We make toys in moulded plastic and pressed sheet steel, and toy and craft shops are asking us for a hand-cranked toy sewing machine that really sews.
It should be a low-priced toy: cost comes before refinement, but a machine that skips stitches comes back to us.

1. It sews a continuous seam through two layers of cotton or thin felt, up to 2 mm in all, with household thread. Stitches are 2 to 4 mm long, and their tightness is set by hand.
2. A six-year-old can load and run it, so there should be as little to thread as possible. With 5 N at the needle to pierce the cloth, the crank needs no more than 8 N.
3. One hand cranks and the other guides the cloth. The machine must stay put by itself anywhere on a smooth table.
4. The cloth has at least 70 mm to the right of the needle at bed level, and 50 mm of height in the middle of the opening.
5. With everything at its furthest, it is at most 250 mm long, 160 mm wide and 175 mm high. It weighs at most 0.8 kg.
6. It takes the short toy needle we stock: 26.5 mm long, 0.9 mm blade, 2.04 mm shank with one flat. An adult changes it with a small screwdriver, without opening the machine.
7. The gap where cloth goes in at the needle always stays under 5 mm, so that no finger fits.
8. It sews without skipping between 15 and 30 °C.
9. When the cloth jams, a child may push or pull the crank with 20 N. Nothing may break.
10. It lasts 100,000 stitches.
11. It meets EN 71-1 for its age group.
12. We need 50,000 a year. Our assemblers are not sewing machine mechanics, so nothing may be timed by eye.

The designer's answer:

**What the child's two hands demand**

Positions below are in millimetres from the base's centre at table level: x toward the crank, y away from the child, z up.

The crank's top is 114 mm above the table and the feet stand 53.8 mm either side of the middle. An 8 N push there gives 912 N·mm, but the machine's weight resists with only 7.4 × 53.8 = 398 N·mm. It would tip, so the pair of feet that lifts must pull down with (912 − 398) / 107.6 = 4.8 N. With the crank 50° from its top, the hand also pulls up with 6.13 N, 101 mm from the middle, and tips the machine with 5.14 × 93 + 8 × 21 = 646 N·mm. The worst foot then holds 6.13 / 4 + 6.13 × 101 / 375 + 646 / 215 − 7.4 / 4 = 4.3 N.

For the crank, 5 N at the needle over a half stroke of 11.2 mm, on a 21 mm crank, is 5 × 11.2 / 21 = 2.7 N. One turn can therefore make one stitch without reduction.

**Choices that shape the machine**

| Question | Chosen | Rejected, and why |
|---|---|---|
| Stitch | One-thread chain stitch | Lockstitch needs a bobbin, which the child must wind and load. The chain's price is that its end must be knotted |
| Standing | Four suction feet | Plain rubber feet tip at 8 N, as above |
| Crank to hook, 71.25 mm apart | Four equal gears, 23.75 mm pitch diameter | Two gears would have a 35.6 mm radius; the lower one, 22 mm above the table, would cut into it. Three would be 38 mm across, the pillar's whole inside width |
| Needle drive | Rocking lever in the arm | A crank disc in the head sweeps 22.5 mm plus a 6 mm pin head. The head would have to be over 32 mm deep instead of 29 at its left end, and would hide more of the needle |
| Needle bar's support | Guides shut between plastic shells | A steel arm would keep the needle truer in heat, but adds a long pressing to a cheap toy. Need 8, checked below, reverses this choice |

**Driving the needle**

A crank pin at 7 mm on the upper idler moves a link. The link rocks a lever with arms of 43.8 and 70.3 mm: 14 × 70.3 / 43.8 = 22.5 mm of stroke. At the top, the needle's point stands 8 mm above the plate.

The lever's nose sits in a notch of the needle bar, so it drives both ways and stops the bar from turning. The lever is folded into a yoke with bearings 12 mm apart, and the link pulls midway between them. The drive's running bores are reamed.

**Catching the loop and letting it go**

The hook's point reaches the needle 33° after its lowest position. The needle has then risen 2.1 mm, a loop stands out beside it, and the point passes 1.9 mm above the eye. The gap is set to 0.15 mm on each machine; I want it between 0.05 and 0.2.

A cone on the hook's neck and a ramp on its hub spread the held loop, so that the next one passes through. The old loop then slips off a low heel, and the rising needle bar's thread eye draws it tight. The heel's edge settles the moment of release, so the first hooks must sew before the mould is finished.

**Moving and pressing the cloth**

An eccentric with 2 mm throw lifts the feed teeth 0.9 mm above the plate. They are up for about 56.6° either side of their top: 2 × 2 × sin 56.6° = 3.3 mm per stitch. The first teeth appear 118° after the needle's lowest point, when its tip is 2.9 mm above the plate and so clear of 2 mm cloth.

The presser spring has a rate of 0.27 N/mm and is compressed 16.1 mm: 4.4 N. An eccentric lever lifts the foot 3.5 mm, and a slot stops it at 4.4 mm.

**Timing without a mechanic**

Flats on the shafts set the angles of wheel, shaft gears, eccentric and hook. Two 2.5 mm pins, through gears and brackets, hold needle and hook at the bottom of the stroke while the gears are meshed. On the finished machine only the hook's gap is set, with a gauge. A spring of about 11 N takes up the hook shaft's end play, and its friction keeps the needle where it is left.

**Pieces and processes at 50,000 a year**

| Pieces | Material | Process | What it asks of the shape |
|---|---|---|---|
| Base | DC01, 0.8 mm, painted | Drawn | Sloping walls, large radii, holes pierced afterwards, four of them through the walls |
| Needle plate, straps, brackets, lever, feed dog, presser foot | DC01, 0.7 to 2 mm | Press tools | Holes clear of bends, rounded corners |
| Shells, bottom cover, handwheel, grip pin, knob, pegs, cradle | ABS | Injection moulding | Draft, even walls, cored bosses; side cores for the cover's screw holes |
| Idlers, link, guides, eccentric, grip, lift lever | Acetal | Injection moulding; idlers, link and guides reamed | Even webs, stock in the reamed bores |
| Shaft gears; spool | PA6; polystyrene | Injection moulding | Backlash; parting along the axis |
| Shafts, needle bar, presser bar | C45 | Cut from bright bar, machined | Stock diameters |
| Idler studs, crank pin, shoulder rivet; ball stud | C10C | Cold heading; turning | Small heads; soft tails |
| Hook | Stainless 316 | Metal injection moulding, point ground | Draft, even sections |
| Tension discs; springs | DC01; spring steel | Stamping; coiling | Shallow form; clear of solid length |
| Feet | Natural rubber | Compression moulding | A head that strips from the mould |

Bought: needle, screws, rivets, dowel pins, washers, shaft collar, M3 bolt and lock nut.

**Order of assembly**

1. Weld the straps to the base and paint it.
2. Build the looper bracket with feed dog, shaft and lower gear. Rivet it and the needle plate to the base.
3. Build handwheel, shaft, gear bracket, idlers and link. Mesh the gears on the pins, rivet the bracket down and pull the pins.
4. Lay bars and guides in the rear shell, fit the lift lever, and screw the shell to the base.
5. Fit the needle lever and its pivot pin.
6. Equip the front shell, close it and screw it down.
7. Clamp the needle, set the hook, snap in the spool and sew a test strip.
8. Screw on the bottom cover and button in the feet.

**Check against the brief**

| Need | Verdict |
|---|---|
| 1 Seam | The feed teeth carry 3.3 mm, about 2.5 with all play taken up, within the 2 to 4 asked. Cloth may slip on them, so stitch length, seam and tightness are to be tested; thread tension is estimated at 0 to 1.2 N |
| 2 Loading, crank force | One thread to load, but through five eyes and the tension discs; six-year-olds have to try it. Force to be tested: 2.7 N plus about 0.7 for the brake, before other friction |
| 3 Staying put | To be tested: up to 4.3 N on a foot |
| 4 Cloth room | Met: 79 mm to the pillar's toe for the 70 asked, at least 52 mm high in the middle for 50 |
| 5 Size, mass | Size met: 222 × 140 × 158 mm with the needle bar up, inside 250 × 160 × 175. Mass to be weighed with guard and steel arm: about 0.76 kg without them |
| 6 Needle | Fit met: 2.1 mm socket for the 2.04 mm shank. With the needle's point level with the plate, the screw's axis is only 1.3 mm below the head, and a 3 mm driver needs 1.5. A window 3 mm high in the head's right side lets it in. Changing to be tested |
| 7 Gap | **Missed above the foot.** Under it the gap is 3.5 mm lifted, 4.4 at the stop. Above the foot the needle is unguarded and can pierce a finger. It needs a guard with gaps under 5 mm. How a child threads the needle behind it, and an adult changes it, has to be worked out and tried |
| 8 Temperature | **Missed when warm.** The gap is set at 22 °C. The plastic arm outgrows the steel base by 95 mm × 73 × 10⁻⁶ = 0.007 mm/K, and the guides add 0.03 mm. The gap is 0.07 at worst at 15 °C, but passes 0.2 above about 25 °C and reaches 0.24 at 30 °C. The guides must go on a steel arm from the base after all: it grows with the base, so the gap should stay at 0.15 ± 0.03 mm, at the price of the long pressing. To be measured at 15 and 30 °C |
| 9 Jam | To be tested; the wheel shaft reaches about 190 MPa in bending, and near the stroke's ends a jam loads the link with more than its 60 N at mid-stroke. That peak has to be worked out first, and link, lever and studs sized for it |
| 10 Life | To be tested: hook and feed dog are not hardened, and the wheel shaft runs greased in the bracket without bushes |
| 11 EN 71-1 | **Missed** for want of the needle guard. An open underside would leave gear and hook within a child's reach, so a bottom cover closes it. To reach the hook or jammed thread, an adult takes out four screws and works the cover past the feet, whose 26 mm cups overlap its 21 mm openings. This and a pull at the cover's edge are to be tested |
| 12 Volume, timing, cost | Timing met by flats and pins; not costed. Piece costs, and the tools and stations that 50,000 a year takes, have to be worked out before release |

Other weak spots: with all play taken up, the feed teeth may rise only about 0.45 to 0.6 mm; if felt or cotton slips at that height, they must be made taller. The presser foot's toe yields at an estimated 55 N. A 20 N jam can pull at it with 20 × 21 / 11.2 = 37.5 N at mid-stroke and with more than 55 N near the ends, so the worst pull must be calculated and the toe stiffened to bear it. The gear bracket's rivets need a horn anvil.

For the buyer: the model that follows doesn't yet have the needle guard or the steel arm. Both hold up its release, the guard for the child's safety and the arm because the machine may skip stitches in a warm room. Together they may add only 0.04 kg. A plain steel strip of 2 × 20 mm, about 210 mm long from bed to head, would already weigh 210 × 40 × 0.00785 = 66 g, so a lighter arm has to be worked out.

design.py (build123d, millimetres) builds the pieces and their assembly, and ends with product, the parts list, where each made piece names the folder of its shop programs. Its other words: bodies: what moves as one, the first standing still; joins: how the copies of a body hold; joints: a tree, each at 0 in the pose drawn; holds_by: the pair that keeps a setting, or hand, or load; stops: copies that meet at the end of a range; loops: pins that close a linkage; couples: gears, screws, belts and cables; followers: pushed along until they touch; springs: their two ends; order: each copy with the way it comes from, and how far; show: about six seconds of the product at work; comes_out: pulls right out; along: threaded on before the wire is fixed; yearly: how many are made in a year; spec: the ratings, loads, sizes and flows of such a product. Part 1 of 2:

FILE: design.py
"""Hand-cranked toy sewing machine, single-thread chain stitch."""
from functools import cache
from math import acos, asin, atan, cos, degrees, hypot, radians, sin, sqrt, tan

from build123d import *


# Base: two rounded steps, the middle of the sheet as (distance from the corner centres, height, inside radius)
BASE_L, BASE_W, RIM_R, BASE_T = 220, 140, 12, 0.8
RIM_Z, BED = 7, 36
CORNER_X, CORNER_Y = 80, 40
STEPS = [(10.8, BED - BASE_T / 2, 6.5), (13.2, 25.8, 4), (23.7, 21.3, 8.5), (24.3, RIM_Z + BASE_T / 2, 2)]
FEED_WINDOW, GEAR_WINDOW = (19, 22), (11, 28)
FOOT_R, CUP_D, LIP_H, NECK_D = 19.5, 26, 0.6, 5.5  # the feet stand on the diagonals through the corner centres
STRAP_T, STRAP_W, STRAP_REACH = 1, 20, (-17, 36.5)
COVER_T, COVER_REACH, COVER_LIP, COVER_BOSS, COVER_BOSS_Y = 1.2, 23.2, 6, (6.8, 9.8, 8.8), 58.9
COVER_SCREWS, COVER_SCREW_Z, COVER_SEAT = (-60, 60), 12.7, 64.6  # through the base's long walls
PLATE_T, PLATE_X, PLATE_HALF, PLATE_APRON = 0.7, (-82, -45, 12), 20, 28
RIVET_D, RIVET_L, RIVET_HOLE, RIVET_HEAD_D, RIVET_HEAD_H = 3, 6, 3.1, 6.9, 1.2  # DIN 674
PLATE_RIVETS = [(x, y) for x in (-55.5, 0) for y in (-14, 14)]
GEAR_RIVETS = [(61, -7.5), (61, 7.5)]
BODY_SCREWS, BODY_HOLE = [(x, y) for x in (30, 66) for y in (-17, 17)], 3.5
PIPS, PIP_D, PIP_L, PIP_HOLE, PIP_SLOT = [(21, 17), (75, 17)], 3, 1, 3.15, 4.5  # a hole and a slot in the base locate the rear shell

# Shells: the seam from toe to heel as (x, z, edge radius); the sides splay toward the wheel
SEAM = [(-3, 32, 3.5), (4, 37, 3.5), (11, 41, 3.5), (15.5, 46, 3.5), (18, 53, 3.5), (18.5, 63, 3.5), (16, 72.5, 3.5),
        (10.5, 81, 3.5), (2.5, 87, 3.5), (-7, 91, 4), (-19, 93, 4), (-31, 91, 4.5), (-40.5, 85.5, 4.5), (-46.5, 78, 5),
        (-52.5, 70.5, 5), (-58, 66.5, 5), (-63.5, 65, 5), (-68.5, 68.5, 5), (-69.5, 76, 5), (-68.5, 90, 4.5),
        (-67, 110, 4), (-66.5, 127, 4), (-66.5, 136, 4), (-64.5, 141.5, 4), (-59, 143.5, 4), (-52, 143, 4.5),
        (-45, 141.5, 5), (-40, 138, 5), (-36, 133.5, 5), (-31.5, 130, 5), (-25.5, 128, 5), (-19, 128.5, 5),
        (-10, 131, 5.5), (0, 134, 6), (14, 138, 6.5), (27, 141.5, 7), (40, 144, 8), (52, 145, 9), (62, 143.5, 10),
        (72, 138.5, 10), (79.5, 131.5, 9), (84, 123.5, 7), (85, 112, 5), (85, 93, 5), (85, 75, 5), (84.5, 67, 5),
        (82.5, 61.5, 5), (78.5, 57, 4.5), (74.5, 53, 4), (73.5, 48.5, 3), (75.5, 44, 2.5), (80.5, 40, 2.5),
        (86.5, 36, 2.5), (92, 32, 2.5)]
HALF, SPLAY, WALL, DRAFT, REACH = 19.5, 0.035, 2, 3, 27
HEAD_X, HEAD_Z, HEAD_HALF = (-82, -62.5), (61.5, 133.5), (14.5, 17)
AXIS_Z = 93
BAND = [(23.5, 30, 0), (35, 30, 0), (35, 86, 0), (48, 86, 0), (48, 100, 0), (39, 100, 0), (31, 112.5, 9), (-37.5, 112.5, 11),
        (-55.5, 138.5, 2.8), (-55.5, 82.5, 2.5), (-63.5, 79.5, 2.5), (-61.5, 74, 2.5), (-50, 78.5, 14), (-39, 102, 9), (23.5, 102, 5)]
TRIM_H, PANEL_H, STEP_H = 1.5, 3, 0.7
RING_X, RING_R, RING_END, PANEL_R, PANEL_END = 73, 35.5, 82, 28, 74.5
RECESS_R, RECESS_X = 32, 73.3
SHELL_SCREWS = [(-49, 91, 15.5, 0), (62.5, 109.5, 20.5, 5)]  # x, z, depth of the seat, depth where the bosses meet
SCREW_D, SCREW_HOLE, PILOT, WELL_D, REAR_SEAT = 2.9, 3.2, 2.3, 6.2, 10
SHELL_SCREW_L, BODY_SCREW_L, PIVOT_PIN_L = 25, 9.5, 35
SEAM_PINS = [(28, 127, 2.9), (30, 56, 3.3)]  # x, z, socket at its floor: one locates, the other has room

# Handwheel and grip
WHEEL_D, WHEEL_X, WHEEL_T, DISH_D, DISH_H = 57, 76, 11.5, 39, 2
CRANK_R, POST_D, POST_L, POST_FOOT_D = 21, 8, 17.5, 9.5
WHEEL_RIBS, RIB_T, PIN_D, PIN_L = 6, 1.2, (3.5, 3.2), 15
GRIP_X, GRIP_L, GRIP_WAIST, GRIP_D, PIN_HEAD_D = 2, 22.5, 17.5, (11, 12.5, 7.5), 5.6

# Tensioner, pegs, spool
KNOB_X, KNOB_D, KNOB_L, KNOB_RIBS, KNOB_FACE = 64.5, 17, 8, 12, 36.5
PAD_DEPTH, NUT_DEPTH, NUT_AF, NUT_H, STUD_L, STUD_SUNK = 25.2, 22.7, 5.5, 4, 20, 3.5
DISC_D, DISC_T, DISC_TOP, DISC_H, DISC_HOLE = 13, 0.4, 8, 0.7, 5.7
DISC_POST_D, KNOB_HUB_L, KNOB_TRAVEL = 5.3, 5, 1
PEGS, PEG_D, PEG_L, PEG_SHANK = [(51.5, 103), (70, 71)], 5.5, 7, 3.5
SPOOL_X, SPOOL_Y, SPOOL_Z, SPOOL_L, SPOOL_D, SPOOL_BORE = 66, -35, 50.5, 25, (18, 20), 6
CRADLE_T, TONGUE_X, TONGUE_W = 1.6, 8, 3

# Gear train: four equal wheels in a line from the wheel shaft down to the lower shaft
MODULE, TEETH, BACKLASH, GEAR_W, GEAR_WEB, HUB_D, HUB_L, GEAR_X = 1.25, 19, 0.3, 5, 2, 8, 6.4, 44.5
SHAFT_D, RUN_D, KNURL_D, TIGHT = 4, 4.1, 3.7, 0.06  # the knurls' crests rise to 3.95 and bite 0.3 into the hubs; drawn as their blanks
FLAT = 1.2  # from the axis: flats on the shafts' ends key wheel, gears, eccentric and hook, and so time them
TIMING_R, TIMING_D = 6.35, 2.5  # pins through gears and brackets hold needle and hook at the bottom of the stroke while the gears are meshed
NEEDLE_X, NEEDLE_Y, LOWER_Z = -74, -6, 22
GEARS = [(NEEDLE_Y * k / 3, AXIS_Z + (LOWER_Z - AXIS_Z) * k / 3) for k in range(4)]
BRACKET_T, BEND_R, UPRIGHT_X, OUTER_LEG_X, BRACKET_W = 2, 1.2, 52.1, 68, 26  # middles of the sheet
LEG_X, LOOPER_W, LEG_END = (-61.5, 42.6), 42, 15
WHEEL_SHAFT_L, COLLAR_D, COLLAR_L, COLLAR_SCREW_D = 38.5, 8, 5, 2.5
BRAKE_COIL, BRAKE_L, THRUST_WASHER = (6, 0.7), 10, (9, 4.3, 0.8)
THROW, LINK_L, LINK_X, LINK_HUB, LINK_BORES = 7, 40, 39.5, 5, (4, 5)
PIVOT_X, PIVOT_Z, PIVOT_BORE, LEVER_Y, NOSE_D, TAB_W = -4, 109.5, 4.03, -8, 6, 9
YOKE_W, YOKE_SPAN, YOKE_Z = 12, 12, 10.5
IDLER_BORE, PLAY = 5, 0.06  # the needle drive's bores are reamed: it loses 0.5 in all at the needle
SMALL_STUD, IDLER_STUD = (3, LINK_BORES[0] - PLAY, 6), (4, IDLER_BORE - PLAY, 7)  # tail, journal and head
STUD_HEAD_H, SHOULDER_L = 1.2, 1.4
BALL_D, BALL_Z, BALL_END, BALL_NECK_D, BALL_COLLAR = LINK_BORES[1] - PLAY, 4.6, 6.3, 3.2, (5, 0.8)

# Needle bar, hook and feed
BAR_D, NEEDLE_BAR_L, NOTCH_Z, NOTCH_W, NOTCH_FLOOR, EYE_Z, EYE_D = 6, 93, 55.7, 6.1, 0.85, 91.2, 1.5
SHANK_D, SHANK_FLAT, SHANK_L, NEEDLE_EYE, NEEDLE_L, BLADE_D = 2.04, 0.55, 6, 23.2, 26.5, 0.9  # short toy needle; shank as system 130/705 H, size 90
SOCKET_D, SOCKET_L, CLAMP_Z, CLAMP_D, CLAMP_PITCH, CLAMP_L = 2.1, 6, 3, 2, 0.4, 4
HOOK_GAP, HOOK_R, HOOK_LAG, HORN_T, POINT_T, POINT_BEVEL = 0.15, 8, 33, 0.8, 0.15, 14
HOOK_L, HOOK_HUB, HOOK_NECK_D, HOOK_BORE, HOOK_BORE_L, HOOK_SCREW_Z = 7, 8, 2.4, 3.55, 3.8, 5.2
HOOK_BOSS_D, HOOK_BOSS_Z, HOOK_NECK_Z, RAMP_R, RAMP_Y, RAMP_ANGLE = 4.2, 0.1, 1.9, 3.2, -1.5, 45
CAM_D, CAM_THROW, CAM_L, FLANGE_D = 11, 2, 3.4, 15
DOG_T, DOG_PLAY, DOG_ARM, TOOTH_RISE, ROW_X, ROW_L, ROW_H, TOOTH_PITCH = 0.8, 0.2, 32, 0.9, 4, 9, 3, 1.5
GUIDE, GUIDE_Z, GUIDE_BORE = (10, 25, 3), (75.5, 129), 6.03

# Presser
PRESSER_Y, PRESSER_Z, PRESSER_L = 6, 48.5, 89
GUIDE_EYE_Z = 87  # leads the thread to the needle bar's eye, which takes it up
FOOT_T, FOOT_W, TOE_Y, TOE_CURL, SLEEVE_H, EAR_GAP, EAR_Y, EAR_R, EAR_HOLE = 1.2, 11, -17.5, 215, 8, 1.6, 8.5, 3.4, 2.4
CROSS_PIN_Z, CROSS_PIN_D, CROSS_HOLE, CROSS_PIN_L, PRESSER_TRAVEL = 99.5, 2.5, 2.48, 20, 4.4
LIFT_Z, LIFT_Y, LIFT_T, LIFT_R, LIFT_THROW, LIFT_SWING = 89, 17.3, 3, 9.5, 3.8, 105
LIFT_STOP_R, LUG_SPAN, LUG_W, SEAT_R, SEAT_DEPTH, LIFT_WASHER = 6.2, 40, 2.4, 1.6, 0.4, (9, 3.2, 0.8)

# Worked out
PLATE_TOP = BED + PLATE_T
UNDER_BED = BED - BASE_T
HOOK_X = NEEDLE_X + BLADE_D / 2 + HOOK_GAP  # the gap is set on each machine, and locked by the set screw
LOWER_SHAFT_X = HOOK_X + HOOK_L - HOOK_BORE_L + 0.5
LOWER_SHAFT_L = GEAR_X + HUB_L - LOWER_SHAFT_X
DOG_X = LEG_X[0] - (BRACKET_T + DOG_PLAY + DOG_T) / 2
CAM_X = LEG_X[0] - BRACKET_T / 2 - CAM_L
BRAKE_X = LEG_X[0] + BRACKET_T / 2 + THRUST_WASHER[2]
FEED_STUD = (NEEDLE_Y + DOG_ARM, LOWER_Z + CAM_THROW)
TOOTH_TOP = PLATE_TOP + TOOTH_RISE - LOWER_Z - CAM_THROW
PRESSER_SPRING_L = GUIDE_Z[1] - GUIDE[2] / 2 + 0.1 - CROSS_PIN_Z - CROSS_PIN_D / 2
DISC_STACK = 2 * (DISC_T + DISC_H)
DISC_POST_END = KNOB_FACE - KNOB_HUB_L - KNOB_TRAVEL
TENSION_SPRING_L = KNOB_FACE - 1.5 - PAD_DEPTH - DISC_STACK
UP = (Align.CENTER, Align.CENTER, Align.MIN)
SUB = Mode.SUBTRACT


def rounded(corners):
    """A polygon from (x, y, corner radius)."""
    with BuildSketch() as sketch:
        Polygon(*[corner[:2] for corner in corners], align=None)
        for x, y, radius in corners:
            if radius:
                fillet(sketch.vertices().sort_by_distance((x, y, 0))[0], radius)
    return sketch.sketch


def strip(middle, t):
    """The section of bent sheet, from its middle line as (x, y, inside radius)."""
    with BuildSketch() as sketch:
        with BuildLine():
            FilletPolyline(*[point[:2] for point in middle], radius=[point[2] + t / 2 for point in middle[1:-1]])
        trace(line_width=t)
    return sketch.sketch


def turned(corners):
    """A body about z from (r, z, corner radius)."""
    with BuildPart() as part:
        with BuildSketch(Plane.XZ):
            add(rounded(corners))
        revolve(axis=Axis.Z)
    return part.part


# ---------------------------------------------------------------- base
def tray(reach):
    """The drawn sheet, its flange reaching so far from the corner centres."""
    section = strip([(0, BED - BASE_T / 2, 0), *STEPS, (reach, RIM_Z + BASE_T / 2, 0)], BASE_T)
    with BuildPart() as part:
        with BuildSketch(Plane.XY.offset(UNDER_BED)):
            Rectangle(CORNER_X, CORNER_Y, align=Align.MIN)
        extrude(amount=BASE_T)
        end = Plane.XZ.shift_origin((CORNER_X, 0, 0)).offset(-CORNER_Y) * section.face()
        corner = Axis((CORNER_X, CORNER_Y, 0), (0, 0, 1))
        extrude(end, CORNER_Y, dir=(0, -1, 0))
        revolve(end, corner, 90)
        extrude(end.rotate(corner, 90), CORNER_X, dir=(-1, 0, 0))
        mirror(about=Plane.XZ)
        mirror(about=Plane.YZ)
    return part.part


BASE_HOLES = [(at, RIVET_HOLE) for at in PLATE_RIVETS + GEAR_RIVETS] + [(at, BODY_HOLE) for at in BODY_SCREWS] + [(PIPS[0], PIP_HOLE)]
BASE_WINDOWS = [((NEEDLE_X + 2.7, NEEDLE_Y + 1), FEED_WINDOW), ((GEAR_X + 2.5, 0), GEAR_WINDOW)]
COVER_AXES = [Plane.XZ.shift_origin((x, 0, COVER_SCREW_Z)) for x in COVER_SCREWS]


def make_base():
    with BuildPart() as part:
        add(tray(50))
        with BuildSketch():
            RectangleRounded(BASE_L, BASE_W, RIM_R)
        extrude(amount=2 * BED, mode=Mode.INTERSECT)
        with BuildSketch(Plane.XY.offset(BED)):
            for at, d in BASE_HOLES:
                with Locations(at):
                    Circle(d / 2)
            for at, size in BASE_WINDOWS:
                with Locations(at):
                    RectangleRounded(*size, 2)
            with Locations(PIPS[1]):
                SlotOverall(PIP_SLOT, PIP_HOLE)
        extrude(amount=-BASE_T, mode=SUB)
        with Locations(*COVER_AXES):
            Cylinder(BODY_HOLE / 2, BASE_W, mode=SUB)
    return part.part


STRAP_Z = (UNDER_BED - STRAP_T / 2, RIM_Z - STRAP_T / 2)
STRAP = [(STRAP_REACH[0], STRAP_Z[0], 0), (-2.5, STRAP_Z[0], STRAP_T), (7, STRAP_Z[1], STRAP_T), (STRAP_REACH[1], STRAP_Z[1], 0)]
STRAP_CORNERS = (2, STRAP_W / 2 - 0.5)
CORNERS = [Pos(sx * CORNER_X, sy * CORNER_Y) * Rot(0, 0, turn) for sx, sy, turn in ((1, -1, -45), (1, 1, 45), (-1, -1, -135), (-1, 1, 135))]


def make_foot_strap():  # spot-welded twice under the bed and once under the rim's corner
    """Along the diagonal from a corner centre."""
    with BuildPart() as part:
        with BuildSketch(Plane.XZ):
            add(strip(STRAP, STRAP_T))
        extrude(amount=STRAP_W / 2, both=True)
        for end, radius in zip((0, -1), STRAP_CORNERS):
            fillet(part.edges().filter_by(Axis.Z).group_by(Axis.X)[end], radius)
        with Locations((FOOT_R, 0, STRAP_Z[1])):
            Cylinder(NECK_D / 2, STRAP_T, mode=SUB)
    return part.part


def make_suction_foot():
    r, neck, top = CUP_D / 2, NECK_D / 2, RIM_Z - STRAP_T
    return turned([(0, 3.6, 0), (8, 3.6, 8), (r - 1, 0, 0), (r, 0, 0), (r, LIP_H, 0), (9, top, 5), (neck, top, 0),
                   (neck, RIM_Z, 0), (neck + 1.6, RIM_Z, 0), (neck + 1.6, RIM_Z + 1.2, 0), (neck - 0.8, RIM_Z + 3.8, 0), (0, RIM_Z + 3.8, 0)])


def make_bottom_cover():
    """Closes the underside under the rim and round the foot straps. Its lip and bosses stand inside the base's wall."""
    wide, deep, high = COVER_BOSS
    bosses = [(x, way * COVER_BOSS_Y) for x in COVER_SCREWS for way in (-1, 1)]
    with BuildPart() as part:
        with BuildSketch(Plane.XY.offset(RIM_Z)):
            RectangleRounded(BASE_L - 1, BASE_W - 1, RIM_R)
        extrude(amount=-COVER_T)
        for reach, taper, mode in ((COVER_REACH, 1, Mode.ADD), (COVER_REACH - COVER_T, -1, SUB)):
            with BuildSketch(Plane.XY.offset(RIM_Z)):
                RectangleRounded(2 * (CORNER_X + reach), 2 * (CORNER_Y + reach), reach)
            extrude(amount=COVER_LIP, taper=taper, mode=mode)
        with BuildSketch(Plane.XY.offset(RIM_Z)):
            with Locations(*bosses):
                Rectangle(wide, deep)
        extrude(amount=high, taper=2.5)  # as the base's wall
        with Locations(*[(x, y, RIM_Z - COVER_T) for x, y in bosses]):  # cored from below
            Box(wide - 3.2, deep - 3.2, 3.8, align=UP, mode=SUB)
        with Locations(*COVER_AXES):
            Cylinder(PILOT / 2, BASE_W, mode=SUB)
        with Locations(*[corner * Pos(5.5, 0, RIM_Z) for corner in CORNERS]):  # room for the foot straps
            Box(40, STRAP_W + 1, 20, align=(Align.MIN, Align.CENTER, Align.CENTER), mode=SUB)
    return part.part


PLATE = [(PLATE_X[0], -PLATE_APRON, 1), (PLATE_X[1], -PLATE_APRON, 4), (PLATE_X[1], -PLATE_HALF, 3), (PLATE_X[2], -PLATE_HALF, 4),
         (PLATE_X[2], PLATE_HALF, 4), (PLATE_X[0], PLATE_HALF, 1)]
PLATE_SLOTS = [((NEEDLE_X + dx, NEEDLE_Y + dy), length, width) for dx, dy, length, width in
               ((-ROW_X, 1, 16, 2), (0, 0.2, 4.4, 2.4), (ROW_X, 1, 16, 2))]


def make_needle_plate():
    with BuildPart() as part:
        with BuildSketch():
            add(rounded(PLATE))
            with Locations(*PLATE_RIVETS):
                Circle(RIVET_HOLE / 2, mode=SUB)
            for at, length, width in PLATE_SLOTS:
                with Locations(at):
                    SlotOverall(length, width, rotation=90, mode=SUB)
        extrude(amount=PLATE_T)
    return part.part


# ---------------------------------------------------------------- shells, both drawn toward -y; the rear one is mirrored last
def side(x, rise=0):
    """Depth of the shell's side from the seam."""
    return HALF + rise + SPLAY * x


def arm(wall):
    """Pillar and arm: sections from the seam up the drafted wall and round the edge."""
    sections = []
    for climb, turn in [(0, 0), (1, 0), (1, 21), (1, 42), (1, 63), (1, 84)]:
        points = []
        for k, (x, z, radius) in enumerate(SEAM):
            before, here, after = (Vector(SEAM[i][0], 0, SEAM[i][1]) for i in (max(k - 1, 0), k, min(k + 1, len(SEAM) - 1)))
            way = sum((step.normalized() / step.length for step in (here - before, after - here) if step.length), Vector()).normalized()
            r = max(radius - wall, 1)
            straight = climb * (side(x, -wall) - 1.2 * r)
            point = here + Vector(way.Z, 0, -way.X) * (wall + straight * tan(radians(DRAFT)) + r * (1 - cos(radians(turn))))
            depth = climb * (side(point.X, -wall) - 1.2 * r * (1 - sin(radians(turn)) / sin(radians(84))))
            points.append(point - Vector(0, depth, 0))
        run = [sum(hypot(b[0] - a[0], b[1] - a[1]) for a, b in zip(SEAM[:k], SEAM[1:])) for k in range(len(SEAM))]
        sections.append(Wire([Edge.make_spline(points, parameters=run), Edge.make_line(points[-1], points[0])]))
    skin = Shell.make_loft(sections[:2], ruled=True).faces() + Shell.make_loft(sections[1:]).faces()
    return Solid(Shell([*skin, Face(sections[0]), Face(sections[-1])])).fix()


def head_block(wall, end):
    x0, z0, z1, slope = HEAD_X[0] + wall, HEAD_Z[0] + wall, HEAD_Z[1] - wall, tan(radians(DRAFT))
    with BuildPart() as part:
        with BuildSketch(Plane.XY.offset(z0)):
            add(rounded([(x0, 0, 0), (x0 + 0.8, wall - HEAD_HALF[0], 3 - wall), (end - 0.8, wall - HEAD_HALF[1], 0.5), (end, 0, 0)]))
        extrude(amount=z1 - z0)
        with BuildSketch(Plane.YZ):
            Polygon((0, z0), (0, z1), (-REACH, z1 - REACH * slope), (-REACH, z0 + REACH * slope), align=None)
        extrude(amount=x0, mode=Mode.INTERSECT)
    return part.part


def raised(outline, rise, wall=0):
    """Trim that stands so high on the side."""
    with BuildPart() as part:
        with BuildSketch():
            add(outline)
            offset(amount=0.5 - wall, kind=Kind.INTERSECTION)
        extrude(amount=REACH)
        draft(part.faces().sort_by(Axis.Z)[1:-1], Plane.XY, 1.5)
        split(bisect_by=Plane((0, 0, side(0, rise - wall)), z_dir=(SPLAY, 0, -1)))
    return part.part.rotate(Axis.X, 90)

def half_moon(r, end, corner):
    with BuildSketch() as sketch:
        with Locations((RING_X, AXIS_Z)):
            Circle(r)
        split(bisect_by=Plane.YZ.offset(end), keep=Keep.BOTTOM)
        fillet(sketch.vertices().filter_by(lambda v: abs(v.X - end) < 0.01), corner)
    return sketch.sketch


def trim():
    """The raised band along arm and pillar, and the ring round the wheel."""
    with BuildSketch() as sketch:
        add(rounded(BAND))
        add(half_moon(RING_R, RING_END, 9))
        fillet(sketch.vertices().sort_by_distance((38.5, 101, 0))[0], 2)
    return sketch.sketch


def post(x, z, d, start, end=REACH, taper=0.6):
    """A round boss or hole along y between two depths, d across at the first and wider at the second."""
    grown = d / 2 + abs(end - start) * tan(radians(taper))
    plane = Plane((x, -start, z), z_dir=(0, start - end, 0))
    return Solid.make_cone(d / 2, grown, abs(end - start), plane) if taper else Solid.make_cylinder(d / 2, abs(end - start), plane)


def rib(x, z, wide, high, start, end=REACH, taper=0.6):
    """The same, square."""
    with BuildPart() as part:
        with BuildSketch(Plane.XZ.offset(start)):
            with Locations((x, z)):
                Rectangle(wide, high)
        extrude(amount=end - start, taper=-taper)
    return part.part


def notch(x0, x1, z0, z1, depth):
    """An opening from the seam in the head's top or floor."""
    with BuildPart() as part:
        with BuildSketch(Plane.XY.offset(z0)):
            add(rounded([(x0 - 0.4, 0, 0), (x0, -depth, 3), (x1, -depth, 3), (x1 + 0.4, 0, 0)]))
        extrude(amount=z1 - z0)
    return part.part


@cache
def bare_shell(wall):
    """The outside of a half without its details or, with a wall, the room in it."""
    with BuildPart() as part:
        add(arm(wall))
        add(head_block(wall, HEAD_X[1] - wall))
        add(raised(trim(), TRIM_H, wall))
        add(raised(half_moon(PANEL_R, PANEL_END, 3), PANEL_H, wall))
        if wall:
            add(rib(HEAD_X[1] - 1, PIVOT_Z + 1, 9, 40, HEAD_HALF[1] - wall - 0.6, 0, DRAFT))  # way for the lever
        else:
            add(raised(rounded([(30, 30, 0), (47.5, 30, 0), (47.5, 90, 0), (30, 90, 0)]), STEP_H))
        split(bisect_by=Plane.XY.offset(BED))
    return part.part


def recess_wall():
    return rib(RECESS_X, 95, 1.6, 90, 0)


def stop_arc(start, span, width):
    """About the lift lever's pivot: the shell's lug, or the slot that it runs in."""
    with BuildSketch() as sketch:
        SlotArc(CenterArc((0, 0), LIFT_STOP_R, 180 - (LIFT_SWING + LUG_SPAN) / 2 + start, span, mode=Mode.PRIVATE), width)
    return sketch.sketch

@cache
def shell_outside(front):
    with BuildPart() as part:
        add(bare_shell(0))
        if front:
            add(post(KNOB_X, AXIS_Z, DISC_D, PAD_DEPTH, PAD_DEPTH - 1.5))
            add(post(KNOB_X, AXIS_Z, DISC_POST_D, DISC_POST_END, PAD_DEPTH))  # carries the discs and the thread, and stops the knob
        else:  # seat, pivot and stop of the lift lever
            add(post(NEEDLE_X, LIFT_Z, 7.8, LIFT_Y, HEAD_HALF[0]))
            add(post(NEEDLE_X, LIFT_Z, 5.9, LIFT_Y + LIFT_T + 0.3, LIFT_Y))
            with BuildSketch(Plane.XZ.offset(LIFT_Y + LIFT_T).shift_origin((NEEDLE_X, -LIFT_Y - LIFT_T, LIFT_Z))):
                add(stop_arc(0, LUG_SPAN, LUG_W))
            extrude(amount=HEAD_HALF[0] - 1.2 - LIFT_Y - LIFT_T, taper=-0.7)
        for x, z, seat, _ in SHELL_SCREWS:
            add(post(x, z, WELL_D, seat if front else REAR_SEAT), mode=SUB)
    return part.part


def sole_boss(x, y, high):
    """Stands on the bed, joined to the side."""
    with BuildPart() as part:
        with BuildSketch(Plane.XY.offset(BED)):
            add(rounded([(x - 2.8, y + 2.8, 2.5), (x - 3, -REACH, 0), (x + 3, -REACH, 0), (x + 2.8, y + 2.8, 2.5)]))
        extrude(amount=high + 1)
        split(bisect_by=Plane((x, y, BED + high), z_dir=(0, -0.02, -1)))
    return part.part


def guide_pocket(z):
    """A groove that tapers to the guide's size at its floor."""
    slot = rib(NEEDLE_X, z, GUIDE[0], GUIDE[2], GUIDE[1] / 2 + 0.05, 6)
    return rib(NEEDLE_X - 1, z, GUIDE[0] + 5, GUIDE[2] + 3, 7) - slot - rib(NEEDLE_X, z, PRESSER_COIL[0] + 0.3, GUIDE[2] + 5, 10.5, 6)


def shell_fittings(front):
    # Bosses and ribs
    fittings = [recess_wall(), post(PIVOT_X, PIVOT_Z, 7.5, BRACKET_T / 2 + 0.15 + (-LEVER_Y if front else LEVER_Y + YOKE_SPAN))]
    for x, z, seat, meet in SHELL_SCREWS:
        fittings += [post(x, z, 6.2, meet if front else -meet), post(x, z, WELL_D + 3, (seat if front else REAR_SEAT) - WALL)]
    for x, z, socket in SEAM_PINS:
        fittings += [post(x, z, socket + 2.6, 0.2)] if front else [post(x, z, 3, -4, taper=0.5)]
    fittings += [guide_pocket(z) for z in GUIDE_Z] + [sole_boss(x, y, BODY_SCREW_L) for x, y in BODY_SCREWS[::2]]
    if front:
        fittings += [rib(HEAD_X[1] - 2, PIVOT_Z, 1.2, 26, BRACKET_T / 2 + 0.3 - LEVER_Y), post(KNOB_X, AXIS_Z, 9, NUT_DEPTH - 3)]
    else:  # a tube that props the gear bracket between its legs, and the boss of the lever's screw
        prop_x, prop_d = (UPRIGHT_X + OUTER_LEG_X) / 2, OUTER_LEG_X - UPRIGHT_X - BRACKET_T - 0.5
        fittings += [post(prop_x, AXIS_Z, prop_d, 5) - post(prop_x, AXIS_Z, prop_d - 2.8, REACH, 4), post(NEEDLE_X, LIFT_Z, 6.2, 11)]
        fittings += [sole_boss(x, -y, WALL) for x, y in PIPS]
    return fittings


@cache
def shell_room(front):
    with BuildPart() as part:
        add(bare_shell(WALL))
        add(shell_fittings(front), mode=SUB)
    return part.part


def shell_tips(front):
    """What stands past the seam into the other half."""
    return [] if front else [fitting.split(Plane.XZ, Keep.BOTTOM) for fitting in shell_fittings(front) if fitting.bounding_box().max.Y > 1]


def shell_pips(front):
    r = PIP_D / 2
    pip = turned([(0, 0, 0), (r, 0, 0), (r, 0.3 - PIP_L, 0), (r - 0.3, -PIP_L, 0), (0, -PIP_L, 0)])
    return [Pos(x, -y, BED) * pip for x, y in PIPS if not front]


def shell_openings(front):
    """Windows and holes along y. The one round the wheel's hub lets the rear shell ride in on its pips."""
    along = Plane((RECESS_X, 0, AXIS_Z), z_dir=(1, 0, 0))
    left, right = NEEDLE_X - 3.3, NEEDLE_X + 3.3
    openings = [Solid.make_cylinder(RECESS_R, 20, along) - recess_wall(), Solid.make_cylinder(HUB_D / 2 + PIP_L + 0.5, 4, along.offset(-2)),
                notch(left, right, HEAD_Z[1] - 2.8, HEAD_Z[1] + 1, 9.5), notch(left, right + 11 * front, HEAD_Z[0] - 1, HEAD_Z[0] + 3, 9.7),  # in front, out through the side for the needle's screwdriver
                post(PIVOT_X, PIVOT_Z, SHAFT_D, PIVOT_PIN_L / 2 + 0.2, 4)]
    openings += [post(x, z, SCREW_HOLE, seat + 0.1, -3) if front else post(x, z, PILOT - 0.02 * (REAR_SEAT + meet), REAR_SEAT + 0.1, -6)
                 for x, z, seat, meet in SHELL_SCREWS]
    if front:
        with BuildPart() as nut_seat:
            with BuildSketch(Plane.XZ.offset(NUT_DEPTH)):
                with Locations((KNOB_X, AXIS_Z)):
                    RegularPolygon((NUT_AF + 0.12) / 2, 6, major_radius=False)  # takes a nut ISO 10511 M3
            extrude(amount=-3.4)
        openings += [nut_seat.part, post(KNOB_X, AXIS_Z, SCREW_HOLE, DISC_POST_END + 0.1, 19), post(31, 40, 1.5, 21, taper=0)]
        openings += [post(x, z, PEG_SHANK + 0.1, 19, taper=0) for x, z in PEGS]
        openings += [post(x, z, socket, side(x, -WALL), 0, 0.5) for x, z, socket in SEAM_PINS]
    else:  # slot for the cross pin and pilot for the lever's screw
        with BuildPart() as slot:
            with BuildSketch(Plane.XZ.offset(12)):
                with Locations((NEEDLE_X, CROSS_PIN_Z + PRESSER_TRAVEL / 2 - 0.3)):
                    SlotCenterToCenter(PRESSER_TRAVEL + 0.4, CROSS_PIN_D + 0.2, rotation=90)
            extrude(amount=5)
        openings += [slot.part, post(NEEDLE_X, LIFT_Z, PILOT, LIFT_Y + LIFT_T + 0.4, 10)]
    return openings


def shell_sole(front):
    # Taken from below: pilot holes, and room for the needle plate and the cradle's tongues
    cuts = [Solid.make_cone(PILOT / 2, PILOT / 2 - 0.11, BODY_SCREW_L + 1, Plane((x, y, BED))) for x, y in BODY_SCREWS[::2]]
    cuts += [Solid.make_box(20, REACH, PLATE_T + 0.1, Plane((PLATE_X[2] - 19.5, -REACH, BED)))]
    toe = Face(Wire.make_polygon([(0, 0, BED), (5.2, 0, BED), (7.5, -REACH, BED), (0, -REACH, BED)]))
    cuts += [Solid.extrude(toe, (0, 0, 2.5))]  # a land at the toe's tip
    tongues = [Plane((SPOOL_X + x - TONGUE_W / 2 - 0.1, -REACH, BED)) for x in (-TONGUE_X, TONGUE_X) if front]
    return cuts + [Solid.make_box(TONGUE_W + 0.2, 8, CRADLE_T + 0.1, at) for at in tongues]


def shell(front):
    with BuildPart() as part:
        add(shell_outside(front))
        add(shell_room(front), mode=SUB)
        if not front:
            add(shell_tips(front) + shell_pips(front))
        add(shell_openings(front) + shell_sole(front), mode=SUB)
    return part.part


def make_front_shell():
    return shell(True)


def make_rear_shell():  # the far side mirrors the near one
    return shell(False).mirror(Plane.XZ)


def make_bar_guide(bore=GUIDE_BORE):  # reamed, and shut in between the shells
    with BuildPart() as part:
        with BuildSketch():
            RectangleRounded(*GUIDE[:2], 1)
            with Locations((0, NEEDLE_Y), (0, PRESSER_Y)):
                Circle(bore / 2, mode=SUB)
        extrude(amount=GUIDE[2] / 2, both=True)
    return part.part


# ---------------------------------------------------------------- handwheel and grip
WHEEL_HUB, WHEEL_SEAT = OUTER_LEG_X + BRACKET_T / 2 + 0.3 - WHEEL_X, GEAR_X + WHEEL_SHAFT_L - HUB_L - WHEEL_X
POST_END, PIN_NECK, WHEEL_KEY = WHEEL_T + POST_L, GRIP_X + GRIP_L - POST_L - 1.5, -90


def keyed_bore(d, length):
    """For a shaft's end, with its flat toward +x."""
    with BuildPart() as part:
        Cylinder(d / 2, length, align=UP)
        split(bisect_by=Plane.YZ.offset(FLAT), keep=Keep.BOTTOM)
    return part.part


def make_handwheel():
    r, dish, floor = WHEEL_D / 2, DISH_D / 2, WHEEL_T - DISH_H
    with BuildPart() as hollow:  # from behind, between the ribs and round the crank's boss
        add(turned([(HUB_D / 2 + 0.1, 0, 0), (r - WALL, 0, 0), (r - WALL - 0.3, WHEEL_T - WALL, 0.8), (dish + 1.2, WHEEL_T - WALL, 0.8),
                    (dish, floor - WALL, 1.5), (HUB_D / 2 + 0.2, floor - WALL, 0.8)]))
        for k in range(WHEEL_RIBS):
            with BuildSketch(Plane.YZ.rotated((0, 0, 360 * k / WHEEL_RIBS))):
                Polygon((-RIB_T / 2, 0.5), (RIB_T / 2, 0.5), (RIB_T / 2 + 0.1, WHEEL_T), (-RIB_T / 2 - 0.1, WHEEL_T), align=None)
            extrude(amount=r, mode=SUB)
        with Locations((CRANK_R, 0, 0.3)):
            Cone(POST_D / 2 - 0.5, POST_D / 2 - 0.35, WHEEL_T, align=UP, mode=SUB)
    with BuildPart() as part:
        add(turned([(0, floor, 0), (dish - 1.2, floor, 1.2), (dish, WHEEL_T, 1), (r - 0.3, WHEEL_T, 2.2), (r, 0, 0),
                    (HUB_D / 2 + 0.1, 0, 0), (HUB_D / 2, WHEEL_HUB, 0), (0, WHEEL_HUB, 0)]))
        add(hollow.part, mode=SUB)
        with Locations((CRANK_R, 0, 0)):
            add(turned([(0, floor, 0), (POST_FOOT_D / 2, floor, 0), (POST_FOOT_D / 2, WHEEL_T + GRIP_X - 0.3, 0.3), (POST_D / 2, WHEEL_T + GRIP_X - 0.3, 0.25),
                        (POST_D / 2 - 0.3, POST_END, 0), (0, POST_END, 0)]))
            Cone(2.1, 1.9, POST_END - PIN_L - WALL - 0.5, align=UP, mode=SUB)
        with Locations((CRANK_R, 0, POST_END - PIN_L - 0.5)):  # tapered as the pin, with 0.05 a side for the cement
            Cone(PIN_D[1] / 2 + 0.045, PIN_D[0] / 2 + 0.05, PIN_L + 0.5, align=UP, mode=SUB)
        with Locations(Pos(0, 0, WHEEL_SEAT) * Rot(0, 0, WHEEL_KEY)):  # grips the shaft's knurl and flat
            add(keyed_bore(KNURL_D - TIGHT, HUB_L + 0.3), mode=SUB)
        with Locations((0, 0, WHEEL_HUB)):
            Cone(SHAFT_D / 2 + 0.1, SHAFT_D / 2, WHEEL_SEAT - WHEEL_HUB, align=UP, mode=SUB)
    return part.part


def make_crank_grip():
    root, waist, tip = (d / 2 for d in GRIP_D)
    step = POST_L - GRIP_X + 0.3
    return turned([(POST_D / 2 + 0.1, 0, 0), (root, 0, 0.4), (waist, GRIP_WAIST, 0), (tip, GRIP_L, 0.4), (3, GRIP_L, 0), (3, GRIP_L - 1.8, 0),
                   (2.3, GRIP_L - 1.8, 0), (2.3, step, 0), (POST_D / 2 - 0.15, step, 0)])


def make_grip_pin():
    head = PIN_HEAD_D / 2
    return turned([(0, -PIN_L, 0), (PIN_D[1] / 2, -PIN_L, 0.4), (PIN_D[0] / 2, 0, 0), (2.1, 0, 0), (2.15, PIN_NECK, 0), (head, PIN_NECK, 0),
                   (head, PIN_NECK + 1.8, 0.6), (0, PIN_NECK + 1.8, 0)])


# ---------------------------------------------------------------- tensioner, pegs, spool
def make_hex_bolt():  # ISO 4017 M3
    with BuildPart() as part:
        with BuildSketch():
            RegularPolygon(NUT_AF / 2, 6, major_radius=False)
        extrude(amount=2)
        with BuildSketch():
            Circle(3 / 2)
        extrude(amount=-STUD_L)
    return part.part


def make_nut():  # ISO 10511 M3
    with BuildPart() as part:
        with BuildSketch():
            RegularPolygon(NUT_AF / 2, 6, major_radius=False)
        extrude(amount=2.4)
        Cylinder(2.6, NUT_H, align=UP)
        Cylinder(3 / 2, NUT_H, align=UP, mode=SUB)
    return part.part


def make_tension_knob():
    r = KNOB_D / 2
    with BuildPart() as part:
        add(turned([(0, KNOB_L, 0), (r - 0.2, KNOB_L, 0.8), (r, 0, 0), (r - 1.5, 0, 0), (r - 1.7, KNOB_L - 1.5, 0.5), (4.4, KNOB_L - 1.5, 0),
                    (4.3, KNOB_L - KNOB_HUB_L, 0), (0, KNOB_L - KNOB_HUB_L, 0)]))
        add(coil(KNOB_D + 2, 1.5, 0.9))
        with PolarLocations(r - 0.1, KNOB_RIBS):
            add(turned([(0, 0, 0), (1.3, 0, 0), (1.1, KNOB_L - 1.5, 1), (0, KNOB_L - 1.5, 0)]))
        with Locations((0, 0, KNOB_L - STUD_SUNK)):  # moulded over the stud's head
            add(make_hex_bolt(), mode=SUB)
    return part.part


def make_tension_disc():
    hole, top, r = DISC_HOLE / 2, DISC_TOP / 2, DISC_D / 2
    return turned([(hole, DISC_H, 0), (top, DISC_H, 0), (top + DISC_H, 0, 0), (r, 0, 0), (r, DISC_T, 0),
                   (top + DISC_H, DISC_T, 0), (top, DISC_H + DISC_T, 0), (hole, DISC_H + DISC_T, 0)])


TENSION_COIL, PRESSER_COIL = (11, 0.6), (8, 0.6)  # outside and wire


def coil(outside, wire, length):
    return turned([(outside / 2 - wire, 0, 0), (outside / 2, 0, 0), (outside / 2, length, 0), (outside / 2 - wire, length, 0)])


def make_tension_spring():
    return coil(*TENSION_COIL, TENSION_SPRING_L)


PEG_EYE_Z = 2.2


def make_thread_peg():
    r, shank = PEG_D / 2, PEG_SHANK / 2
    with BuildPart() as part:
        add(turned([(0, -2.5, 0), (shank, -2.5, 0.4), (shank, 0, 0), (r, 0, 0), (r, PEG_L, r - 0.1), (0, PEG_L, 0)]))
        with Locations(Plane.YZ.shift_origin((0, 0, PEG_EYE_Z))):
            Cylinder(1, PEG_D + 1, mode=SUB)
    return part.part


def make_spool():
    barrel, flange, bore, end = SPOOL_D[0] / 2, SPOOL_D[1] / 2, SPOOL_BORE / 2, SPOOL_L / 2
    with BuildPart() as part:
        add(turned([(bore - 0.15, 0, 0), (barrel, 0, 0), (barrel, end - 2, 0), (flange, end - 2, 0.8), (flange, end, 0.8), (barrel - 1.4, end, 0),
                    (barrel - 1.6, 0.7, 0), (bore + 1.4, 0.7, 0), (bore + 1.2, end, 0), (bore, end, 0)]))
        with BuildSketch():
            with PolarLocations((bore + barrel) / 2, 4, 45):
                Rectangle(barrel - bore - 1, 1.2)
        extrude(amount=end - 0.5, taper=0.6)
        mirror(about=Plane.XY)
    return part.part


CRADLE_FLOOR = BED + 0.1 - SPOOL_Z
CRADLE_BACK = -side(SPOOL_X) - SPOOL_Y


def make_spool_cradle():
    """About the spool's middle."""
    inner, low = SPOOL_L / 2 + 0.3, CRADLE_FLOOR
    outer = inner + CRADLE_T
    half = [(outer - 2.5, low, 0), (outer, low + 3, 0), (outer, 10, 0), (inner, 10, 0), (inner, low + 3.8, 0), (inner - 1.5, low + CRADLE_T, 0)]
    with BuildPart() as part:
        with BuildSketch(Plane.XZ):
            add(rounded(half + [(-x, z, r) for x, z, r in reversed(half)]))
        extrude(amount=CRADLE_BACK + 3, both=True, taper=0.6)
        with BuildSketch(Plane.YZ):
            add(rounded([(-10, low, 0), (20, low, 0), (20, low + 2.6, 0), (8.5, low + 2.6, 1), (8, 8, 7.5), (-8.5, 8, 7.5), (-7.5, -2.5, 5),
                         (-4.5, -7.5, 3), (-10, low + 3, 0)]))
        extrude(amount=outer, both=True, mode=Mode.INTERSECT)
        with BuildSketch():  # its back and two tongues are cemented to the front shell
            Polygon(*[(x, CRADLE_BACK - 0.05 - SPLAY * x) for x in (-outer, outer)], (outer, 20), (-outer, 20), align=None)
            with Locations((-TONGUE_X, 0), (TONGUE_X, 0)):
                Rectangle(TONGUE_W, 40, mode=SUB)
        extrude(amount=low, mode=SUB)
        with Locations(Plane.YZ.offset(-inner - 0.2), Plane.ZY.offset(-inner - 0.2)):  # pips
            Cone(SPOOL_BORE / 2 + 0.3, 2, 1.3, align=UP)
    return part.part


# ---------------------------------------------------------------- gear train
def gear(bore):
    """bore: the room for its shaft or stud."""
    pitch = MODULE * TEETH / 2
    base, root, tip = pitch * cos(radians(20)), pitch - 1.25 * MODULE, pitch + MODULE
    involute = lambda r: degrees(tan(acos(base / r)) - acos(base / r))
    half = 90 / TEETH - degrees(BACKLASH / 4 / pitch) + involute(pitch)
    flank = [Vector(r, 0).rotate(Axis.Z, involute(r) - half) for r in (base, base + 0.25, pitch, tip - 0.6, tip)]
    with BuildSketch() as tooth:
        with BuildLine():
            Spline(*flank)
            Polyline((0, 0), flank[0])
            Line(flank[-1], (tip, 0))
            mirror(about=Plane.XZ)
        make_face()
    low = (HUB_L - GEAR_W) / 2
    with BuildPart() as part:
        with BuildSketch(Plane.XY.offset(low)):
            Circle(root)
            with PolarLocations(0, TEETH):
                add(tooth.sketch)
            Circle(root - 1.8, mode=SUB)
        extrude(amount=GEAR_W)
        with Locations((0, 0, HUB_L / 2)):
            Cylinder(root - 1, GEAR_WEB)
            Cylinder(HUB_D / 2 + 0.2, HUB_L)
        add(bore, mode=SUB)
        with Locations((0, TIMING_R)):
            Cylinder(TIMING_D / 2, HUB_L, align=UP, mode=SUB)
    return part.part


def make_shaft_gear():
    return gear(keyed_bore(KNURL_D - TIGHT, HUB_L))


CRANK_SEAT = LINK_X + LINK_HUB / 2 + 0.3 - GEAR_X


def make_idler_gear(bore=IDLER_BORE):
    with BuildPart() as part:
        add(gear(Solid.make_cylinder(bore / 2, HUB_L)))
        with Locations((THROW, 0, CRANK_SEAT)):
            Cylinder(3, (HUB_L + GEAR_W) / 2 - CRANK_SEAT, align=UP)
            Cylinder((SMALL_STUD[0] - TIGHT) / 2, 2 * HUB_L, align=UP, mode=SUB)
        with Locations((-THROW, 0, CRANK_SEAT)):  # takes the gate
            Cone(1.1, 1.2, HUB_L / 2 - CRANK_SEAT, align=UP)
    return part.part


# The ends of the shafts, from the tip inward, as (diameter, length, knurled)
HUB_END = [(KNURL_D, HUB_L, True)]
HOOK_END = [(HOOK_BORE - 0.08, round(CAM_X - LOWER_SHAFT_X, 2), False), (KNURL_D, CAM_L, True)]


def shaft(length, ends):
    with BuildPart() as part:
        Cylinder(SHAFT_D / 2, length, align=UP)
        for face, steps in zip((Plane.XY, Plane.YX.offset(-length)), ends):
            for d, long, _ in steps:
                with BuildSketch(face):
                    Circle(SHAFT_D)
                    Circle(d / 2, mode=SUB)
                extrude(amount=long, mode=SUB)
                face = face.offset(long)
        rims = part.edges().filter_by(GeomType.CIRCLE).sort_by(Axis.Z)
        chamfer([rims[0], rims[-1]], 0.3)
        for z, steps in zip((0, length), ends):
            with Locations((FLAT + SHAFT_D / 2, 0, z)):
                Box(SHAFT_D, SHAFT_D, 2 * sum(step[1] for step in steps), mode=SUB)
    return part.part


def make_wheel_shaft():
    return shaft(WHEEL_SHAFT_L, (HUB_END, HUB_END))

def make_lower_shaft():
    return shaft(LOWER_SHAFT_L, (HOOK_END, HUB_END))


def stud_top(size, shoulder):
    """Head and journal above z = 0."""
    journal, head, top = size[1] / 2, size[2] / 2, shoulder + STUD_HEAD_H
    return [(journal, 0, 0), (journal, shoulder, 0), (head, shoulder, 0), (head, top, 0.4), (0, top, 0)]


def set_tail(d):
    """Riveted through a bracket, below z = 0."""
    r, end = (d + 0.1) / 2, -BRACKET_T - 0.9
    return [(0, end, 0), (r + 0.6, end, 0.5), (r + 0.6, -BRACKET_T, 0), (r, -BRACKET_T, 0), (r, 0, 0)]


def stud(size, shoulder):
    return turned(stud_top(size, shoulder) + set_tail(size[0]))


BALL_NECK_Z = 1.9


def make_ball_stud(tail=set_tail(SMALL_STUD[0])):
    collar, neck = BALL_COLLAR[0] / 2, BALL_NECK_D / 2
    with BuildPart() as part:
        add(turned(tail + [(collar, 0, 0), (collar, BALL_COLLAR[1], 0), (neck, BALL_NECK_Z, 0), (neck, BALL_Z, 0), (0, BALL_Z, 0)]))
        with Locations((0, 0, BALL_Z)):
            Sphere(BALL_D / 2)
        split(bisect_by=Plane.XY.offset(BALL_END), keep=Keep.BOTTOM)
    return part.part


IDLER_STUD_L, CRANK_PIN_L, CRANK_TAIL = HUB_L + 0.4, LINK_HUB + 0.6, 7.5


def make_idler_stud():
    return stud(IDLER_STUD, IDLER_STUD_L)


def make_shoulder_rivet():
    return stud(SMALL_STUD, SHOULDER_L)


def make_crank_pin():  # the tail is knurled, and drawn as its blank
    r = SMALL_STUD[0] / 2
    return turned(stud_top(SMALL_STUD, CRANK_PIN_L) + [(0, -CRANK_TAIL, 0), (r - 0.2, -CRANK_TAIL, 0), (r, 0.3 - CRANK_TAIL, 0), (r, 0, 0)])

def make_link(stock=0):
    """One eye turns on the crank pin; in the other the lever's ball turns, tilts and slides. stock: left for the reamer."""
    with BuildPart() as part:
        with BuildSketch():
            with Locations((LINK_L / 2, 0)):
                SlotCenterToCenter(LINK_L, 7)
        extrude(amount=1, both=True)
        with BuildSketch():  # a rib against buckling
            with Locations((LINK_L / 2, 0)):
                Rectangle(LINK_L, 2.4)
        extrude(amount=2, both=True)
        for x, bore in zip((0, LINK_L), LINK_BORES):
            with Locations((x, 0)):
                Cylinder(bore / 2 + 1.75, LINK_HUB)
                Cylinder((bore - stock) / 2, LINK_HUB, mode=SUB)
    return part.part


timing_hole = lambda y, z: ((y - TIMING_R, z), TIMING_D)
GEAR_BRACKET = [(67, BED + BRACKET_T / 2, 0), (UPRIGHT_X, BED + BRACKET_T / 2, BEND_R), (UPRIGHT_X, AXIS_Z + 9, BEND_R),
                (OUTER_LEG_X, AXIS_Z + 9, BEND_R), (OUTER_LEG_X, AXIS_Z - 6.5, 0)]
UPRIGHT_HOLES = list(zip(GEARS, (RUN_D, IDLER_STUD[0] + 0.1, IDLER_STUD[0] + 0.1))) + [timing_hole(*GEARS[1])]


def make_gear_bracket():
    with BuildPart() as part:
        with BuildSketch(Plane.XZ):
            add(strip(GEAR_BRACKET, BRACKET_T))
        extrude(amount=BRACKET_W / 2, both=True)
        fillet([edge for edge in part.edges().filter_by(GeomType.LINE) if abs(edge.length - BRACKET_T) < 0.01], 2)
        with BuildSketch(Plane.YZ):
            for at, d in UPRIGHT_HOLES:
                with Locations(at):
                    Circle(d / 2)
        extrude(amount=BASE_L, mode=SUB)
        with Locations(*[(x, y, BED) for x, y in GEAR_RIVETS]):
            Cylinder(RIVET_HOLE / 2, BRACKET_T, align=UP, mode=SUB)
    return part.part


LOOPER_Z = UNDER_BED - BRACKET_T / 2
LOOPER_BRACKET = [(LEG_X[0], LEG_END, 0), (LEG_X[0], LOOPER_Z, BEND_R), (LEG_X[1], LOOPER_Z, BEND_R), (LEG_X[1], LEG_END, 0)]
LOOPER_ARM = (FEED_STUD[0] + 5, FEED_STUD[1] + 5)
LOOPER_HOLES = [(at, RIVET_HOLE) for at in PLATE_RIVETS] + [(at, BODY_HOLE) for at in BODY_SCREWS[:2]] + [(PIPS[0], PIP_D + 1)]
LEG_HOLES = [(0, GEARS[3], RUN_D), (1, GEARS[3], RUN_D), (0, FEED_STUD, RIVET_HOLE), (1, *timing_hole(*GEARS[3]))]


def make_looper_bracket():
    half = LOOPER_W / 2
    with BuildPart() as part:
        with BuildSketch(Plane.XZ):
            add(strip(LOOPER_BRACKET, BRACKET_T))
        extrude(amount=half, both=True)
        with BuildSketch(Plane.YZ.offset(LEG_X[0])):
            add(rounded([(half, LEG_END, 0), (LOOPER_ARM[0], LEG_END, 0), (*LOOPER_ARM, 2), (half, LOOPER_ARM[1], 1), (half, LOOPER_ARM[1] + 2, 0), (0, LOOPER_ARM[1], 0)]))
        extrude(amount=BRACKET_T / 2, both=True)
        fillet(part.edges().filter_by(Axis.X).group_by(Axis.Z)[0], 2)
        for leg, at, d in LEG_HOLES:
            with Locations(Plane.YZ.offset(LEG_X[leg]) * Pos(*at)):
                Cylinder(d / 2, BRACKET_T, mode=SUB)
        for at, d in LOOPER_HOLES:
            with Locations((*at, LOOPER_Z)):
                Cylinder(d / 2, BRACKET_T, mode=SUB)
    return part.part


# ---------------------------------------------------------------- needle
NOSE_ARM, TAIL_ARM = NEEDLE_X - PIVOT_X - 0.3, LINK_X - PIVOT_X + 0.3
TAB_X, TAB_Y = TAIL_ARM - BALL_Z - BRACKET_T / 2, GEARS[1][0] - LEVER_Y
LEVER_TAB = [(TAB_X - 5, 0, 0), (TAB_X, 0, BEND_R), (TAB_X, TAB_Y + TAB_W / 2, 0)]
LEVER = [(NOSE_ARM - NOSE_D / 2, -NOSE_D / 2, 2.9), (NOSE_ARM + 1.3, -NOSE_D / 2, 2.9), (NOSE_ARM + 2.5, -1.8, 1),
         (-YOKE_W / 2, -6.5, 0), (YOKE_W / 2, -6.5, 0), (TAB_X - 5, -TAB_W / 2, 0)]
LEVER += [(x, -z, r) for x, z, r in reversed(LEVER)]
YOKE = [(0, 0, 0), (0, YOKE_Z, BEND_R), (YOKE_SPAN, YOKE_Z, BEND_R), (YOKE_SPAN, -5.5, 0)]


def make_needle_lever():
    """A yoke, folded over the pivot, gives it a second bearing: the link pulls midway between the two."""
    with BuildPart() as part:
        with BuildSketch(Plane.XZ):
            add(rounded(LEVER))
        extrude(amount=BRACKET_T / 2, both=True)
        with BuildSketch():
            add(strip(LEVER_TAB, BRACKET_T))
        extrude(amount=TAB_W / 2, both=True)
        fillet(part.edges().filter_by(Axis.X).group_by(Axis.Y)[-1], 2)
        with BuildSketch(Plane.YZ):
            add(strip(YOKE, BRACKET_T))
        extrude(amount=YOKE_W / 2, both=True)
        fillet(part.edges().filter_by(Axis.Y).filter_by_position(Axis.Y, YOKE_SPAN - 0.1, YOKE_SPAN + 0.1).group_by(Axis.Z)[0], 3)
        with Locations(Plane.XZ):
            Cylinder(PIVOT_BORE / 2, 3 * YOKE_SPAN, mode=SUB)
        with Locations(Plane.YZ.offset(TAB_X) * Pos(TAB_Y, 0)):
            Cylinder(RIVET_HOLE / 2, BRACKET_T, mode=SUB)
    return part.part


def bar(length):
    with BuildPart() as part:
        Cylinder(BAR_D / 2, length, align=UP)
        chamfer(part.edges().filter_by(GeomType.CIRCLE), 0.3)
    return part.part


def make_needle_bar():
    with BuildPart() as part:
        add(bar(NEEDLE_BAR_L))
        add(turned([(0, 0, 0), (SOCKET_D / 2, 0, 0), (SOCKET_D / 2, SOCKET_L, 0), (0, SOCKET_L + 0.3 * SOCKET_D, 0)]), mode=SUB)
        for z, d in ((CLAMP_Z, CLAMP_D), (EYE_Z, EYE_D)):
            with Locations(Plane.YZ.shift_origin((0, 0, z))):
                Cylinder(d / 2, BAR_D, mode=SUB)
        with Locations((0, -NOTCH_FLOOR - BAR_D / 2, NOTCH_Z)):  # for the lever's nose
            Box(BAR_D, BAR_D, NOTCH_W, mode=SUB)
    return part.part


def make_needle():  # its groove faces -x and its scarf the hook; neither is drawn
    """From the butt down. The eye lies along x; the clamp screw bears on the flat, and so turns it to the hook."""
    r, blade = SHANK_D / 2, BLADE_D / 2
    with BuildPart() as part:
        add(turned([(0, 0, 0), (r, 0, 0), (r, -SHANK_L, 0), (blade, -SHANK_L - 4, 0), (blade, 2.1 - NEEDLE_L, 0), (0, -NEEDLE_L, 0)]))
        split(bisect_by=Plane.YZ.offset(SHANK_FLAT), keep=Keep.BOTTOM)
        with BuildSketch(Plane.YZ):
            with Locations((0, -NEEDLE_EYE - 0.5)):
                SlotOverall(1, 0.4, rotation=90)
        extrude(amount=1, both=True, mode=SUB)
    return part.part
